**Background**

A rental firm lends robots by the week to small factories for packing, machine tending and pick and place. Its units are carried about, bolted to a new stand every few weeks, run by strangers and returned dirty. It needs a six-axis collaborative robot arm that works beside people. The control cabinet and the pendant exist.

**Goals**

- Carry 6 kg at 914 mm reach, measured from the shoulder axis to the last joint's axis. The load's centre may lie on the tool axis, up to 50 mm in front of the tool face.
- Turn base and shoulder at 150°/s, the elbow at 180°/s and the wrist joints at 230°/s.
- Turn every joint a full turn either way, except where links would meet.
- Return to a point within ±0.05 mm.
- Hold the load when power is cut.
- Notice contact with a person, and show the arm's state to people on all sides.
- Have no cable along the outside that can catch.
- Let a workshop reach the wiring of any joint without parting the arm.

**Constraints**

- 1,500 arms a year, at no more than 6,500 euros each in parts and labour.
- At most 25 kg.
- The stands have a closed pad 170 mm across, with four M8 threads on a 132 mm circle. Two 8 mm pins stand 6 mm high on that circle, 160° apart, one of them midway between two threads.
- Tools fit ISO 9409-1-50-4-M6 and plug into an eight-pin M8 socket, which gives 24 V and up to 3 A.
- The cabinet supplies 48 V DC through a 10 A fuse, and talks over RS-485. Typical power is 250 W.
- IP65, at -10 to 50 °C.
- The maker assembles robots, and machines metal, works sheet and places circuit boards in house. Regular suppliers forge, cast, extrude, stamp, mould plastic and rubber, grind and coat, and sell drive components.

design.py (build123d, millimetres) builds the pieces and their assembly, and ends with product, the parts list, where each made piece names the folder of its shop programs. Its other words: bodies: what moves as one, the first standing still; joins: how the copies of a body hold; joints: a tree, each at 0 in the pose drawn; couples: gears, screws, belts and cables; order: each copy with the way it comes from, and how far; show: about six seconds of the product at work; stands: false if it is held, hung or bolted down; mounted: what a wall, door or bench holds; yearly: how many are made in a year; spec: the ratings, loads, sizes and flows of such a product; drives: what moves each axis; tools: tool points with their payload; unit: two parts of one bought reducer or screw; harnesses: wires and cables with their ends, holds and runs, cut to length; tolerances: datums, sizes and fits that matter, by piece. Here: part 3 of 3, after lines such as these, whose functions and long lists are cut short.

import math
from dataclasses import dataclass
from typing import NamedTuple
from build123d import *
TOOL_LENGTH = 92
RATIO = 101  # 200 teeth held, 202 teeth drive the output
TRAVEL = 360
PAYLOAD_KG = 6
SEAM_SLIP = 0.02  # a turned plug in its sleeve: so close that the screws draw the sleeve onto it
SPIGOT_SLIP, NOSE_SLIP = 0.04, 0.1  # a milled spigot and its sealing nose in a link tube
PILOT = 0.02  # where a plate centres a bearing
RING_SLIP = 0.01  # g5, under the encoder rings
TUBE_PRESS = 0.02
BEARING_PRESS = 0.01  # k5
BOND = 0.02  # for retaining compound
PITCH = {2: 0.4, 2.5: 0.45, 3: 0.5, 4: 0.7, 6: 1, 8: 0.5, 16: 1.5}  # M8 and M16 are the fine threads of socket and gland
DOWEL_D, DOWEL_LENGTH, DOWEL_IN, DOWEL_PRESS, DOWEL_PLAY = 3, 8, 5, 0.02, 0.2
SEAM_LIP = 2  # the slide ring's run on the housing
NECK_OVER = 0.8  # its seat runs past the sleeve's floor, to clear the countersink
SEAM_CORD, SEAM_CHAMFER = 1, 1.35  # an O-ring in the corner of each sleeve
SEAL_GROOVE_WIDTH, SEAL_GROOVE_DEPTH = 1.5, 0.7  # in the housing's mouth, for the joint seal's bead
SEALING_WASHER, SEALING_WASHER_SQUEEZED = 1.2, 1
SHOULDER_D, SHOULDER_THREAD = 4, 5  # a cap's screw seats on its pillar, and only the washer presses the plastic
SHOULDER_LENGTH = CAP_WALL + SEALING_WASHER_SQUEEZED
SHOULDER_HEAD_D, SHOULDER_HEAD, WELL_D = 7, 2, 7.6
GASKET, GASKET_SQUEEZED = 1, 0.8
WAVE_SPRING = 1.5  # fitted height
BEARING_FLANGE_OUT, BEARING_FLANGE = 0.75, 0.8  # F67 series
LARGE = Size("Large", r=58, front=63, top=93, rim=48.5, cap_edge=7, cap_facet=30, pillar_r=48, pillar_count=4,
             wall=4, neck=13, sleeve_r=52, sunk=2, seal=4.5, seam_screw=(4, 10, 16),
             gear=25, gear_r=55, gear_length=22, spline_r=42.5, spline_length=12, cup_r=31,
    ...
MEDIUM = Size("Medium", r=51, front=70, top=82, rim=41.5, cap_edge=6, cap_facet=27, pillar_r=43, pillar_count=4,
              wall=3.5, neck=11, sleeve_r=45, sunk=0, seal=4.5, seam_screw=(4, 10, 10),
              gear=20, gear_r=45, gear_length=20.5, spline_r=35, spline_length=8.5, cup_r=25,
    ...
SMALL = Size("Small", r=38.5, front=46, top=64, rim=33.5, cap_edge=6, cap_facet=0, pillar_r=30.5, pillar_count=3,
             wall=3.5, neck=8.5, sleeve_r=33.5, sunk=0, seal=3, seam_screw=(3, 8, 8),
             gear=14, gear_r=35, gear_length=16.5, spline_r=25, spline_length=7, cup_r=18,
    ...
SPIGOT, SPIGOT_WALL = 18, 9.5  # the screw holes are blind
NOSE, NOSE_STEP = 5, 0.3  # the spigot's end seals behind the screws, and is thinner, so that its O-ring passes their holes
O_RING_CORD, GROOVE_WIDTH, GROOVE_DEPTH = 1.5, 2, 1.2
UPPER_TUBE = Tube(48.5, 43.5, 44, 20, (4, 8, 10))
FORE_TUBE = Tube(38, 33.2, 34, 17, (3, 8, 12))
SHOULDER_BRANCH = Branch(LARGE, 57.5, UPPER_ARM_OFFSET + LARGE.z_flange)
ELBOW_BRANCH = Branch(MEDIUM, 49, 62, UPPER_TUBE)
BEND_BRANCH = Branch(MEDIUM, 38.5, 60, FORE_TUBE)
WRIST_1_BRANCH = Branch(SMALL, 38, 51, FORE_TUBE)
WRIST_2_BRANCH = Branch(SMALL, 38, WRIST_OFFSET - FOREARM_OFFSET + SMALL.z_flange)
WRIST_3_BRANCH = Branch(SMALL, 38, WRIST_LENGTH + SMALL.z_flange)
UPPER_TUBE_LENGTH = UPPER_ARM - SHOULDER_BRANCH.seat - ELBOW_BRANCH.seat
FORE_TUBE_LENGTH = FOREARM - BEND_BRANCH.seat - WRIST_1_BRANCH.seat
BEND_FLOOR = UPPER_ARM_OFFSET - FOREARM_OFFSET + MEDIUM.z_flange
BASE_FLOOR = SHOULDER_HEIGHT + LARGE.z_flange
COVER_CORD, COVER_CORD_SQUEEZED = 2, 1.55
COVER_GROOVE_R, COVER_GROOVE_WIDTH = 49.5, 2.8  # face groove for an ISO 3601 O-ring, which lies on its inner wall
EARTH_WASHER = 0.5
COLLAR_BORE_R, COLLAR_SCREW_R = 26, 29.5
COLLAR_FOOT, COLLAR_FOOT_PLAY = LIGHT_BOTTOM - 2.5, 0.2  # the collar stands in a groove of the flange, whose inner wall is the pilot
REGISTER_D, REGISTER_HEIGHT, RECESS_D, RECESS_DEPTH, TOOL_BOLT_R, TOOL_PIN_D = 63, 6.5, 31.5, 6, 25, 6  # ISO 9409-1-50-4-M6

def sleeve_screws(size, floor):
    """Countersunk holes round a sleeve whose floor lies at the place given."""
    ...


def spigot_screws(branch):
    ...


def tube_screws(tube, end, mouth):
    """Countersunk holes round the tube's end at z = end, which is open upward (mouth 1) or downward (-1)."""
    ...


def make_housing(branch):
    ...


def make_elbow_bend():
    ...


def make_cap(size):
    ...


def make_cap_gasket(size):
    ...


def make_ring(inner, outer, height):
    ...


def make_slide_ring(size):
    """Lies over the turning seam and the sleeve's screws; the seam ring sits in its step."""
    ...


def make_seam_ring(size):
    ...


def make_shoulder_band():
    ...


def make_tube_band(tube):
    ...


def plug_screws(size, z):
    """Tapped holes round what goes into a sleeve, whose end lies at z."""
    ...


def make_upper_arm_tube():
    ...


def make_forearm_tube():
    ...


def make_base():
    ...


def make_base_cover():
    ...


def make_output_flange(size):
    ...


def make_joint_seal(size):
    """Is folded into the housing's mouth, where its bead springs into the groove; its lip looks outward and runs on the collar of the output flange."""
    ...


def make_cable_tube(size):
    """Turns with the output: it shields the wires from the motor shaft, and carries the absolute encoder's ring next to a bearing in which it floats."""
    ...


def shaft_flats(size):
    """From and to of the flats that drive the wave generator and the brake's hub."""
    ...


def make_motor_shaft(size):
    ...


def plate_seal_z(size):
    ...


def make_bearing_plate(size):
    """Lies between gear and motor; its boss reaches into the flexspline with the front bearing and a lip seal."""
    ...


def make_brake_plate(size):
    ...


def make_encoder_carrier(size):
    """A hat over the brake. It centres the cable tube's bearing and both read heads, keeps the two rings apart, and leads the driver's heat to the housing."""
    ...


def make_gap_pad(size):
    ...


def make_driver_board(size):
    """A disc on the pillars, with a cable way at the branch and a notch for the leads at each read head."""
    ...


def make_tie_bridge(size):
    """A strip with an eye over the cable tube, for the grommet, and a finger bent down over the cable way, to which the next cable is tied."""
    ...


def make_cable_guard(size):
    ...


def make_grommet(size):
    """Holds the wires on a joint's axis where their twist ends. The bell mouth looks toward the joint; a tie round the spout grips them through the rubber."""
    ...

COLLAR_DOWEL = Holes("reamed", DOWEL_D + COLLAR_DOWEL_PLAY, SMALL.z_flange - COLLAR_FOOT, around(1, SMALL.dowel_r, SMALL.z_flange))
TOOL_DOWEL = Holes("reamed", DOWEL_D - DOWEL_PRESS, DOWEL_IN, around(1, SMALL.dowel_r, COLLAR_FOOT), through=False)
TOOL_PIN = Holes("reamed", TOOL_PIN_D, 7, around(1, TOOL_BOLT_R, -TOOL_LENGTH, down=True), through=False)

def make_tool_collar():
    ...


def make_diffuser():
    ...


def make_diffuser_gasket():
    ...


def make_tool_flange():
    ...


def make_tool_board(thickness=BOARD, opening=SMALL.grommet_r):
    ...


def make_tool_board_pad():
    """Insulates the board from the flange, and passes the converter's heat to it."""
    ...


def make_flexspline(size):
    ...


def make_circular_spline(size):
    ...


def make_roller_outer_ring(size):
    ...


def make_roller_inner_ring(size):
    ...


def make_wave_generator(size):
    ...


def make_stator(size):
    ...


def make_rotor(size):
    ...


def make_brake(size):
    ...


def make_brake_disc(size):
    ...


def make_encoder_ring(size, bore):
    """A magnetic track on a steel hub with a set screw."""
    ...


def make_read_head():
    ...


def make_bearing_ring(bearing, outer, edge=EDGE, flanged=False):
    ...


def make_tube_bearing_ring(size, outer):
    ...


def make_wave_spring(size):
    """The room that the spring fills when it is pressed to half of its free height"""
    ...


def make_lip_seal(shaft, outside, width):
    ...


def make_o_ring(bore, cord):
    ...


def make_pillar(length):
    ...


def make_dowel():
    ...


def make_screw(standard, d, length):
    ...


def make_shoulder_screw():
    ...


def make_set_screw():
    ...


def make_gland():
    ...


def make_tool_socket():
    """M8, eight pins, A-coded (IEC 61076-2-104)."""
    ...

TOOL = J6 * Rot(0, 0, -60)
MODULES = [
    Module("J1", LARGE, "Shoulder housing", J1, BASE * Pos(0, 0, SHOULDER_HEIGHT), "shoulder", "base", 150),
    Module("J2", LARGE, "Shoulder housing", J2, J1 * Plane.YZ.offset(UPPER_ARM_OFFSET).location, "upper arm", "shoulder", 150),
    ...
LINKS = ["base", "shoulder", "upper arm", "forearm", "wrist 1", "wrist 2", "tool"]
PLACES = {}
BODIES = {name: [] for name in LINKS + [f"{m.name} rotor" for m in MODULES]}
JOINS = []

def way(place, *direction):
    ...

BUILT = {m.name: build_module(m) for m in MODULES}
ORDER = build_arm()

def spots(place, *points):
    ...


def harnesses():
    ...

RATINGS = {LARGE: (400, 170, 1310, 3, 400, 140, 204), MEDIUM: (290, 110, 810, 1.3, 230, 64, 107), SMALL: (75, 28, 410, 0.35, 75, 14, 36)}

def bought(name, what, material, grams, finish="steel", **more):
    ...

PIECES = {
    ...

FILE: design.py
    **bought("Shoulder screw", f"low-head shoulder screw {SHOULDER_D}x{SHOULDER_LENGTH}, M3", "stainless steel 304", 1.1, "stainless steel",
             threads=[{"male": True, "d": 3, "pitch": PITCH[3], "from": [0, 0, 0], "to": [0, 0, -SHOULDER_THREAD]}]),
    **bought("Sealing washer", f"sealing washer {SHOULDER_D}x{SHOULDER_HEAD_D}x{SEALING_WASHER} EPDM", "rubber EPDM", 0.1, "black rubber"),
    "Base O-ring": {"bought": f"ORING {2 * COVER_GROOVE_R:g}x{COVER_CORD}"},
    "Earth spring washer": {"bought": "DIN137 M4"},
    "Earth screw": {"bought": "ISO4762 M4x6"},
    "Dowel": {"bought": f"ISO2338 {DOWEL_D}x{DOWEL_LENGTH}"},
    **bought("Cable gland gasket", "flat gasket for an M16 gland, 16x19x1 NBR", "rubber NBR", 0.1, "black rubber"),
    **bought("Tool socket gasket", "flat gasket for an M8 connector, 8x10x1 NBR", "rubber NBR", 0.1, "black rubber"),
    "Cable gland": {"bought": "GLAND M16", "finish": "black plastic"},
}


def fits(*seats, faces=(), lay=Location(), ra=0.8):
    """Round faces as (r, z, band), and the plane faces that set a seam or a running gap as (r, z), about the z axis of lay."""
    return [*[{"at": spots(lay, (-r, 0, z))[0], "size": band, "ra": ra} for r, z, band in seats], *[{"at": spots(lay, (-r, 0, z))[0], "place": 0.05} for r, z in faces]]


def positions(holes, zone=0.07, depth=2.8, **more):
    """Holes whose places count: those that give a seam its draw, and those that clock the tool."""
    return [{"at": spots(p, (0, 0, -depth))[0], "position": zone, **more} for p in holes.places]


def datums(*points):
    """The seating face and the register, as (r, z)."""
    return [[-r, 0, z] for r, z in points]


def sleeve_fits(s, floor):
    return fits((s.sleeve_r, 1, "H7"), faces=[(s.sleeve_r - 1, 0), (s.neck_r + 0.4, -NECK_OVER), (s.neck_r - 1, s.neck)], lay=floor) + positions(sleeve_screws(s, floor))


def plug_fits(s, z):
    return fits((s.sleeve_r - SEAM_SLIP / 2, z + s.neck - 1, [-0.015, 0.01])) + positions(plug_screws(s, z))


def mouth_fits(t, end, mouth):
    return fits((t.seat_r, end - mouth * (SPIGOT - 1), "H7"), (t.seal_r, end - mouth * (SPIGOT + NOSE / 2), "H8")) + positions(tube_screws(t, end, mouth))


def branch_fits(branch):
    t, seat = branch.tube, Plane.YZ.offset(branch.seat).location
    if not t:
        return sleeve_fits(branch.size, seat)
    return fits((t.seat_r - SPIGOT_SLIP / 2, 1, "js7"), (t.seal_r - NOSE_SLIP / 2, SPIGOT + 0.8, "h8"), (t.seal_r - NOSE_SLIP / 2, SPIGOT + NOSE - 1, "h8"),
                (t.o_ring_bore / 2, SPIGOT + NOSE / 2, "js8"), lay=seat) + positions(spigot_screws(branch))


def housing_fits(branch):
    s = branch.size
    return fits((s.gear_r, s.z_hat, "H6"), (s.stator_r, s.z_stack, "H7"), (s.pilot_r, s.z_rear_bearing, "H6"),
                faces=[(s.gear_r - 0.5, s.z_shoulder), (s.neck_r - 0.5, -s.front), (s.r - 0.5, SEAM_LIP - s.front), (s.room_r - 1, s.z_deck),
                       (s.gear_r + SEAL_GROOVE_DEPTH / 2, s.seal - s.front)]) + branch_fits(branch)


def shaft_fits(s):
    (_, cam), (hub, ring) = shaft_flats(s)
    tracks = fits((s.tip_seal[0] / 2, s.z_spline - 1, "h8"), ((s.bearing[0] - BOND) / 2, plate_seal_z(s), "js5"), ra=0.4)  # hardened, and ground without feed
    return tracks + fits(((s.bearing[0] + BEARING_PRESS) / 2, s.z_deck, "js5"), ((s.tip_seal[0] - RING_SLIP) / 2, ring + 2, "js5"), lay=Rot(0, 0, 90), faces=[
        (s.drive_seat / 2 + 0.2, cam), (s.bearing[0] / 2 + 0.4, s.z_rear_bearing), (s.tip_seal[0] / 2 + 0.15, ring), (s.shaft_bore / 2 + 0.6, s.z_encoders)])


def module_fits(s):
    pilot, tube, race = [-0.005, PILOT], s.tube_bearing[0] / 2, s.bearing[1] / 2
    return {
        f"{s.name} motor shaft": shaft_fits(s),
        f"{s.name} bearing plate": fits((s.gear_r - PILOT / 2, s.z_hat + 1, pilot), (race + BOND / 2, s.z_shoulder - 2, "JS6"),
                                        faces=[(s.gear_r - 1, s.z_hat), (s.gear_r - 1, s.z_shoulder), (race - 1, s.z_shoulder - s.bearing[2])]),
        f"{s.name} brake plate": fits((s.pilot_r - PILOT / 2, s.z_deck - 1, pilot), (race, s.z_deck, "H6"), (s.carrier_r, s.z_rim - 1, "H7"),
                                      faces=[(race - 1, s.z_rear_bearing + s.bearing[2] + WAVE_SPRING), (s.carrier_r - 1, s.z_brake), (s.carrier_r + 1, s.z_rim)]),
        f"{s.name} encoder carrier": fits((s.carrier_r - PILOT / 2, s.z_rim - 1, "js7"), ((s.tube_bearing[1] + BOND) / 2, s.z_carrier - 1, "JS7"),
                                          faces=[(s.encoder_r, s.z_tube_bearing), (s.tube_bearing[1] / 2 + 0.5, s.z_tube_bearing + BEARING_FLANGE)]),
        f"{s.name} cable tube": fits((tube + TUBE_PRESS / 2, s.z_flange + 2, "js6"), (tube - RING_SLIP / 2, s.z_carrier, "js6")),
        f"{s.name} output flange": plug_fits(s, s.z_flange) + fits((s.collar_r, s.z_sleeve + 0.9, "h9"), (s.spline_r, s.z_spline + 1, "H7"), (tube, s.z_flange + 2, "JS6"),
                                                                   faces=[(s.cup_r, s.z_flange), (s.cup_r, s.z_spline)])}


def module_datums(s):
    """Each length of the motor's axial stack is measured from the face on which its piece seats."""
    return {f"{s.name} motor shaft": datums((s.bearing[0] / 2 + 0.5, s.z_shoulder), ((s.bearing[0] - BOND) / 2, s.z_shoulder - 2)),
            f"{s.name} bearing plate": datums((s.gear_r - 1, s.z_shoulder), (s.gear_r - PILOT / 2, s.z_hat + 1)),
            f"{s.name} brake plate": datums((s.pilot_r + 1, s.z_deck), (s.pilot_r - PILOT / 2, s.z_deck - 1)),
            f"{s.name} encoder carrier": datums((s.carrier_r + 1, s.z_rim), (s.carrier_r - PILOT / 2, s.z_rim - 1))}


HOUSINGS = {"Shoulder housing": SHOULDER_BRANCH, "Elbow housing": ELBOW_BRANCH, "Wrist 1 housing": WRIST_1_BRANCH, "Wrist 2 housing": WRIST_2_BRANCH, "Wrist 3 housing": WRIST_3_BRANCH}
FITS = {
    "Base": sleeve_fits(LARGE, Pos(0, 0, BASE_FLOOR)),
    **{name: housing_fits(branch) for name, branch in HOUSINGS.items()},
    "Elbow bend": sleeve_fits(MEDIUM, Pos(0, 0, BEND_FLOOR)) + branch_fits(BEND_BRANCH),
    "Upper arm tube": plug_fits(LARGE, 0) + mouth_fits(UPPER_TUBE, UPPER_TUBE_LENGTH, 1),
    "Forearm tube": mouth_fits(FORE_TUBE, 0, -1) + mouth_fits(FORE_TUBE, FORE_TUBE_LENGTH, 1),
    "Tool collar": sleeve_fits(SMALL, Pos(0, 0, SMALL.z_flange)) + fits((COLLAR_BORE_R, COLLAR_FOOT + 2, "H7"), faces=[(COLLAR_SCREW_R, COLLAR_FOOT)])
    + positions(COLLAR_DOWEL, 0.03, size="H7"),
    "Tool flange": fits((RECESS_D / 2, 2 - TOOL_LENGTH, "H7"), (REGISTER_D / 2, 2 - TOOL_LENGTH, "h8"), (COLLAR_BORE_R - PILOT / 2, COLLAR_FOOT + 2, "js7"),
                        faces=[(TOOL_BOLT_R, -TOOL_LENGTH)]) + positions(TOOL_PIN, size="H7") + positions(TOOL_DOWEL, 0.03, size="H7"),
    **module_fits(LARGE), **module_fits(MEDIUM), **module_fits(SMALL),
}
DATUMS = {
    **{name: datums((b.size.gear_r - 0.5, b.size.z_shoulder), (b.size.gear_r, b.size.z_hat)) for name, b in HOUSINGS.items()},
    "Tool collar": datums((SMALL.sleeve_r - 1, SMALL.z_flange), (SMALL.sleeve_r, SMALL.z_flange + 1)),
    "Tool flange": datums((COLLAR_SCREW_R, COLLAR_FOOT), (COLLAR_BORE_R - PILOT / 2, COLLAR_FOOT + 2)),
    **module_datums(LARGE), **module_datums(MEDIUM), **module_datums(SMALL),
}


def copies(name, piece):
    return [place * piece for place in PLACES[name]]


if __name__ == "__main__":
    assembly = Compound(children=[
        *copies("Base", make_base()),  # Base
        *copies("Base cover", make_base_cover()),  # Base cover
        *copies("Base O-ring", make_o_ring(2 * COVER_GROOVE_R, COVER_CORD)),  # Base O-ring
        *copies("Shoulder housing", make_housing(SHOULDER_BRANCH)),  # Shoulder housing
        *copies("Elbow housing", make_housing(ELBOW_BRANCH)),  # Elbow housing
        *copies("Elbow bend", make_elbow_bend()),  # Elbow bend
        *copies("Wrist 1 housing", make_housing(WRIST_1_BRANCH)),  # Wrist 1 housing
        *copies("Wrist 2 housing", make_housing(WRIST_2_BRANCH)),  # Wrist 2 housing
        *copies("Wrist 3 housing", make_housing(WRIST_3_BRANCH)),  # Wrist 3 housing
        *copies("Upper arm tube", make_upper_arm_tube()),  # Upper arm tube
        *copies("Forearm tube", make_forearm_tube()),  # Forearm tube
        *copies("Shoulder band", make_shoulder_band()),  # Shoulder band
        *copies("Elbow band", make_tube_band(UPPER_TUBE)),  # Elbow band
        *copies("Forearm band", make_tube_band(FORE_TUBE)),  # Forearm band
        *copies("Upper arm O-ring", make_o_ring(UPPER_TUBE.o_ring_bore, O_RING_CORD)),  # Upper arm O-ring
        *copies("Forearm O-ring", make_o_ring(FORE_TUBE.o_ring_bore, O_RING_CORD)),  # Forearm O-ring
        *copies("Tool collar", make_tool_collar()),  # Tool collar
        *copies("Tool flange", make_tool_flange()),  # Tool flange
        *copies("Diffuser", make_diffuser()),  # Diffuser
        *copies("Diffuser gasket", make_diffuser_gasket()),  # Diffuser gasket
        *copies("Tool board", make_tool_board()),  # Tool board
        *copies("Tool board thermal pad", make_tool_board_pad()),  # Tool board thermal pad

        *copies("Tool socket", make_tool_socket()),  # Tool socket
        *copies("Large cap", make_cap(LARGE)),  # Large cap
        *copies("Large cap gasket", make_cap_gasket(LARGE)),  # Large cap gasket
        *copies("Large slide ring", make_slide_ring(LARGE)),  # Large slide ring
        *copies("Large seam ring", make_seam_ring(LARGE)),  # Large seam ring
        *copies("Large joint seal", make_joint_seal(LARGE)),  # Large joint seal
        *copies("Large seam O-ring", make_o_ring(LARGE.o_ring_bore, SEAM_CORD)),  # Large seam O-ring
        *copies("Large output flange", make_output_flange(LARGE)),  # Large output flange
        *copies("Large cable tube", make_cable_tube(LARGE)),  # Large cable tube
        *copies("Large motor shaft", make_motor_shaft(LARGE)),  # Large motor shaft
        *copies("Large bearing plate", make_bearing_plate(LARGE)),  # Large bearing plate
        *copies("Large brake plate", make_brake_plate(LARGE)),  # Large brake plate
        *copies("Large encoder carrier", make_encoder_carrier(LARGE)),  # Large encoder carrier
        *copies("Large tie bridge", make_tie_bridge(LARGE)),  # Large tie bridge
        *copies("Large driver board", make_driver_board(LARGE)),  # Large driver board
        *copies("Large stator", make_stator(LARGE)),  # Large stator
        *copies("Large rotor", make_rotor(LARGE)),  # Large rotor
        *copies("Large flexspline", make_flexspline(LARGE)),  # Large flexspline
        *copies("Large circular spline", make_circular_spline(LARGE)),  # Large circular spline
        *copies("Large wave generator", make_wave_generator(LARGE)),  # Large wave generator
        *copies("Large brake", make_brake(LARGE)),  # Large brake
        *copies("Large brake disc", make_brake_disc(LARGE)),  # Large brake disc
        *copies("Large crossed roller outer ring", make_roller_outer_ring(LARGE)),  # Large crossed roller outer ring
        *copies("Large crossed roller inner ring", make_roller_inner_ring(LARGE)),  # Large crossed roller inner ring
        *copies("Large bearing inner ring", make_bearing_ring(LARGE.bearing, outer=False)),  # Large bearing inner ring
        *copies("Large bearing outer ring", make_bearing_ring(LARGE.bearing, outer=True)),  # Large bearing outer ring
        *copies("Large tube bearing inner ring", make_tube_bearing_ring(LARGE, outer=False)),  # Large tube bearing inner ring
        *copies("Large tube bearing outer ring", make_tube_bearing_ring(LARGE, outer=True)),  # Large tube bearing outer ring
        *copies("Large thermal pad", make_gap_pad(LARGE)),  # Large thermal pad
        *copies("Large cable guard", make_cable_guard(LARGE)),  # Large cable guard
        *copies("Large grommet", make_grommet(LARGE)),  # Large grommet
        *copies("Large wave spring", make_wave_spring(LARGE)),  # Large wave spring
        *copies("Large front shaft seal", make_lip_seal(*LARGE.tip_seal)),  # Large front shaft seal
        *copies("Large rear shaft seal", make_lip_seal(*LARGE.plate_seal)),  # Large rear shaft seal
        *copies("Large motor encoder ring", make_encoder_ring(LARGE, LARGE.tip_seal[0])),  # Large motor encoder ring
        *copies("Large output encoder ring", make_encoder_ring(LARGE, LARGE.tube_bearing[0])),  # Large output encoder ring
        *copies("Medium cap", make_cap(MEDIUM)),  # Medium cap
        *copies("Medium cap gasket", make_cap_gasket(MEDIUM)),  # Medium cap gasket
        *copies("Medium slide ring", make_slide_ring(MEDIUM)),  # Medium slide ring
        *copies("Medium seam ring", make_seam_ring(MEDIUM)),  # Medium seam ring
        *copies("Medium joint seal", make_joint_seal(MEDIUM)),  # Medium joint seal
        *copies("Medium seam O-ring", make_o_ring(MEDIUM.o_ring_bore, SEAM_CORD)),  # Medium seam O-ring
        *copies("Medium output flange", make_output_flange(MEDIUM)),  # Medium output flange
        *copies("Medium cable tube", make_cable_tube(MEDIUM)),  # Medium cable tube
        *copies("Medium motor shaft", make_motor_shaft(MEDIUM)),  # Medium motor shaft
        *copies("Medium bearing plate", make_bearing_plate(MEDIUM)),  # Medium bearing plate
        *copies("Medium brake plate", make_brake_plate(MEDIUM)),  # Medium brake plate
        *copies("Medium encoder carrier", make_encoder_carrier(MEDIUM)),  # Medium encoder carrier
        *copies("Medium tie bridge", make_tie_bridge(MEDIUM)),  # Medium tie bridge
        *copies("Medium driver board", make_driver_board(MEDIUM)),  # Medium driver board
        *copies("Medium stator", make_stator(MEDIUM)),  # Medium stator
        *copies("Medium rotor", make_rotor(MEDIUM)),  # Medium rotor
        *copies("Medium flexspline", make_flexspline(MEDIUM)),  # Medium flexspline
        *copies("Medium circular spline", make_circular_spline(MEDIUM)),  # Medium circular spline
        *copies("Medium wave generator", make_wave_generator(MEDIUM)),  # Medium wave generator
        *copies("Medium brake", make_brake(MEDIUM)),  # Medium brake
        *copies("Medium brake disc", make_brake_disc(MEDIUM)),  # Medium brake disc
        *copies("Medium crossed roller outer ring", make_roller_outer_ring(MEDIUM)),  # Medium crossed roller outer ring
        *copies("Medium crossed roller inner ring", make_roller_inner_ring(MEDIUM)),  # Medium crossed roller inner ring
        *copies("Small cap", make_cap(SMALL)),  # Small cap
        *copies("Small cap gasket", make_cap_gasket(SMALL)),  # Small cap gasket
        *copies("Small slide ring", make_slide_ring(SMALL)),  # Small slide ring
        *copies("Small seam ring", make_seam_ring(SMALL)),  # Small seam ring
        *copies("Small joint seal", make_joint_seal(SMALL)),  # Small joint seal
        *copies("Small seam O-ring", make_o_ring(SMALL.o_ring_bore, SEAM_CORD)),  # Small seam O-ring
        *copies("Small output flange", make_output_flange(SMALL)),  # Small output flange
        *copies("Small cable tube", make_cable_tube(SMALL)),  # Small cable tube
        *copies("Small motor shaft", make_motor_shaft(SMALL)),  # Small motor shaft
        *copies("Small bearing plate", make_bearing_plate(SMALL)),  # Small bearing plate
        *copies("Small brake plate", make_brake_plate(SMALL)),  # Small brake plate
        *copies("Small encoder carrier", make_encoder_carrier(SMALL)),  # Small encoder carrier
        *copies("Small tie bridge", make_tie_bridge(SMALL)),  # Small tie bridge
        *copies("Small driver board", make_driver_board(SMALL)),  # Small driver board
        *copies("Small stator", make_stator(SMALL)),  # Small stator
        *copies("Small rotor", make_rotor(SMALL)),  # Small rotor
        *copies("Small flexspline", make_flexspline(SMALL)),  # Small flexspline
        *copies("Small circular spline", make_circular_spline(SMALL)),  # Small circular spline
        *copies("Small wave generator", make_wave_generator(SMALL)),  # Small wave generator
        *copies("Small brake", make_brake(SMALL)),  # Small brake
        *copies("Small brake disc", make_brake_disc(SMALL)),  # Small brake disc
        *copies("Small crossed roller outer ring", make_roller_outer_ring(SMALL)),  # Small crossed roller outer ring
        *copies("Small crossed roller inner ring", make_roller_inner_ring(SMALL)),  # Small crossed roller inner ring
        *copies("Small bearing inner ring", make_bearing_ring(SMALL.bearing, outer=False)),  # Small bearing inner ring
        *copies("Small bearing outer ring", make_bearing_ring(SMALL.bearing, outer=True)),  # Small bearing outer ring
        *copies("Small tube bearing inner ring", make_tube_bearing_ring(SMALL, outer=False)),  # Small tube bearing inner ring
        *copies("Small tube bearing outer ring", make_tube_bearing_ring(SMALL, outer=True)),  # Small tube bearing outer ring
        *copies("Small thermal pad", make_gap_pad(SMALL)),  # Small thermal pad
        *copies("Small cable guard", make_cable_guard(SMALL)),  # Small cable guard
        *copies("Small grommet", make_grommet(SMALL)),  # Small grommet
        *copies("Small wave spring", make_wave_spring(SMALL)),  # Small wave spring
        *copies("Small front shaft seal", make_lip_seal(*SMALL.tip_seal)),  # Small front shaft seal
        *copies("Small rear shaft seal", make_lip_seal(*SMALL.plate_seal)),  # Small rear shaft seal
        *copies("Small motor encoder ring", make_encoder_ring(SMALL, SMALL.tip_seal[0])),  # Small motor encoder ring
        *copies("Small output encoder ring", make_encoder_ring(SMALL, SMALL.tube_bearing[0])),  # Small output encoder ring
        *copies("Motor encoder head", make_read_head()),  # Motor encoder head
        *copies("Output encoder head", make_read_head()),  # Output encoder head
        *copies("Pillar M3x18", make_pillar(18)),  # Pillar M3x18
        *copies("Pillar M3x20", make_pillar(20)),  # Pillar M3x20
        *copies("Pillar M3x25", make_pillar(25)),  # Pillar M3x25
        *copies("Pillar M3x28", make_pillar(28)),  # Pillar M3x28
        *copies("Pillar M3x30", make_pillar(30)),  # Pillar M3x30
        *copies("Pillar M3x33", make_pillar(33)),  # Pillar M3x33
        *copies("Pillar M3x45", make_pillar(45)),  # Pillar M3x45
        *copies("Locked cap screw M2x5", make_screw("ISO4762", 2, 5)),  # Locked cap screw M2x5
        *copies("Locked cap screw M2.5x6", make_screw("ISO4762", 2.5, 6)),  # Locked cap screw M2.5x6
        *copies("Locked cap screw M3x6", make_screw("ISO4762", 3, 6)),  # Locked cap screw M3x6
        *copies("Locked cap screw M3x12", make_screw("ISO4762", 3, 12)),  # Locked cap screw M3x12
        *copies("Locked cap screw M3x16", make_screw("ISO4762", 3, 16)),  # Locked cap screw M3x16
        *copies("Locked cap screw M3x20", make_screw("ISO4762", 3, 20)),  # Locked cap screw M3x20
        *copies("Locked cap screw M3x25", make_screw("ISO4762", 3, 25)),  # Locked cap screw M3x25
        *copies("Locked cap screw M3x30", make_screw("ISO4762", 3, 30)),  # Locked cap screw M3x30
        *copies("Locked cap screw M4x25", make_screw("ISO4762", 4, 25)),  # Locked cap screw M4x25
        *copies("Locked cap screw M4x35", make_screw("ISO4762", 4, 35)),  # Locked cap screw M4x35
        *copies("Locked countersunk screw M3x8", make_screw("ISO10642", 3, 8)),  # Locked countersunk screw M3x8
        *copies("Locked countersunk screw M4x8", make_screw("ISO10642", 4, 8)),  # Locked countersunk screw M4x8
        *copies("Locked countersunk screw M4x10", make_screw("ISO10642", 4, 10)),  # Locked countersunk screw M4x10
        *copies("Cover screw", make_screw("ISO7380", 3, 8)),  # Cover screw
        *copies("Locked set screw", make_set_screw()),  # Locked set screw
        *copies("Shoulder screw", make_shoulder_screw()),  # Shoulder screw
        *copies("Sealing washer", make_ring(SHOULDER_D / 2, SHOULDER_HEAD_D / 2, SEALING_WASHER)),  # Sealing washer
        *copies("Earth spring washer", make_ring(2.15, 4.5, EARTH_WASHER)),  # Earth spring washer
        *copies("Earth screw", make_screw("ISO4762", 4, 6)),  # Earth screw
        *copies("Dowel", make_dowel()),  # Dowel
        *copies("Tool socket gasket", make_ring(4, 5, GASKET)),  # Tool socket gasket
        *copies("Cable gland gasket", make_ring(8, 9.5, GASKET)),  # Cable gland gasket
        *copies("Cable gland", make_gland()),  # Cable gland
    ])

product = {
    "name": "Six-axis collaborative robot arm, 6 kg, 914 mm",
    "yearly": 1500,
    "pieces": PIECES,
    "bodies": BODIES,
    "joins": JOINS,
    "joints": [
        *[{"name": m.name, "type": "hinge", "on": on, "moves": moves, "at": m.place.position, "axis": way(m.place, 0, 0, 1), "range": [-TRAVEL, TRAVEL]}
          for m, on, moves in zip(MODULES, LINKS, LINKS[1:])],
        *[{"name": f"{m.name} rotor", "type": "hinge", "on": m.body, "moves": f"{m.name} rotor", "at": m.place.position, "axis": way(m.place, 0, 0, 1)} for m in MODULES],
    ],
    # J1 and J2 stand on their output flanges, so their rotors turn against the joint.
    "couples": [{"follows": f"{m.name} rotor", "drive": m.name, "ratio": RATIO if m.body == on else -RATIO,
                 "between": [BUILT[m.name]["generator"], BUILT[m.name]["circular spline" if m.body == on else "flexspline"]], "unit": True}
                for m, on in zip(MODULES, LINKS)],
    "drives": [{"joint": m.name, "by": [BUILT[m.name]["stator"], BUILT[m.name]["rotor"]], "rated": RATINGS[m.size][-2], "peak": RATINGS[m.size][-1],
                "speed": m.speed, "brake": True} for m in MODULES],
    "tools": [{"on": "Tool flange-1", "at": (TOOL * Pos(0, 0, -TOOL_LENGTH)).position, "payload_kg": PAYLOAD_KG}],
    "order": ORDER,
    "harnesses": harnesses(),
    "tolerances": {name: {"general": "ISO 2768-mK", "features": features, **({"datums": DATUMS[name]} if name in DATUMS else {})} for name, features in FITS.items()},
    "show": [
        {"light": True, "seconds": 0.3},
        {"move": {"J2": 14, "J3": 2, "J4": 16}, "seconds": 0.8},
        {"move": {"J2": 5, "J3": -35, "J4": -30}, "seconds": 0.9},
        {"move": {"J1": 100, "J2": 25, "J3": -50, "J4": 20, "J5": 60, "J6": 180}, "seconds": 1.4},
        {"move": {"J1": 130, "J2": 48, "J3": -40, "J4": 8, "J5": 0, "J6": 360}, "seconds": 1.3},
        {"move": {"J1": 0, "J2": 0, "J3": 0, "J4": 0, "J5": 0, "J6": 0}, "seconds": 2.6},
    ],
    "stands": False,
    "mounted": ["Base-1"],
    "spec": {"grams": 20000, "volts": 48, "watts": 250, "ip": 65, "celsius": [-10, 50], "mates": [["Base-1", "PCD 132"], ["Tool flange-1", "PCD 50"]]},
}
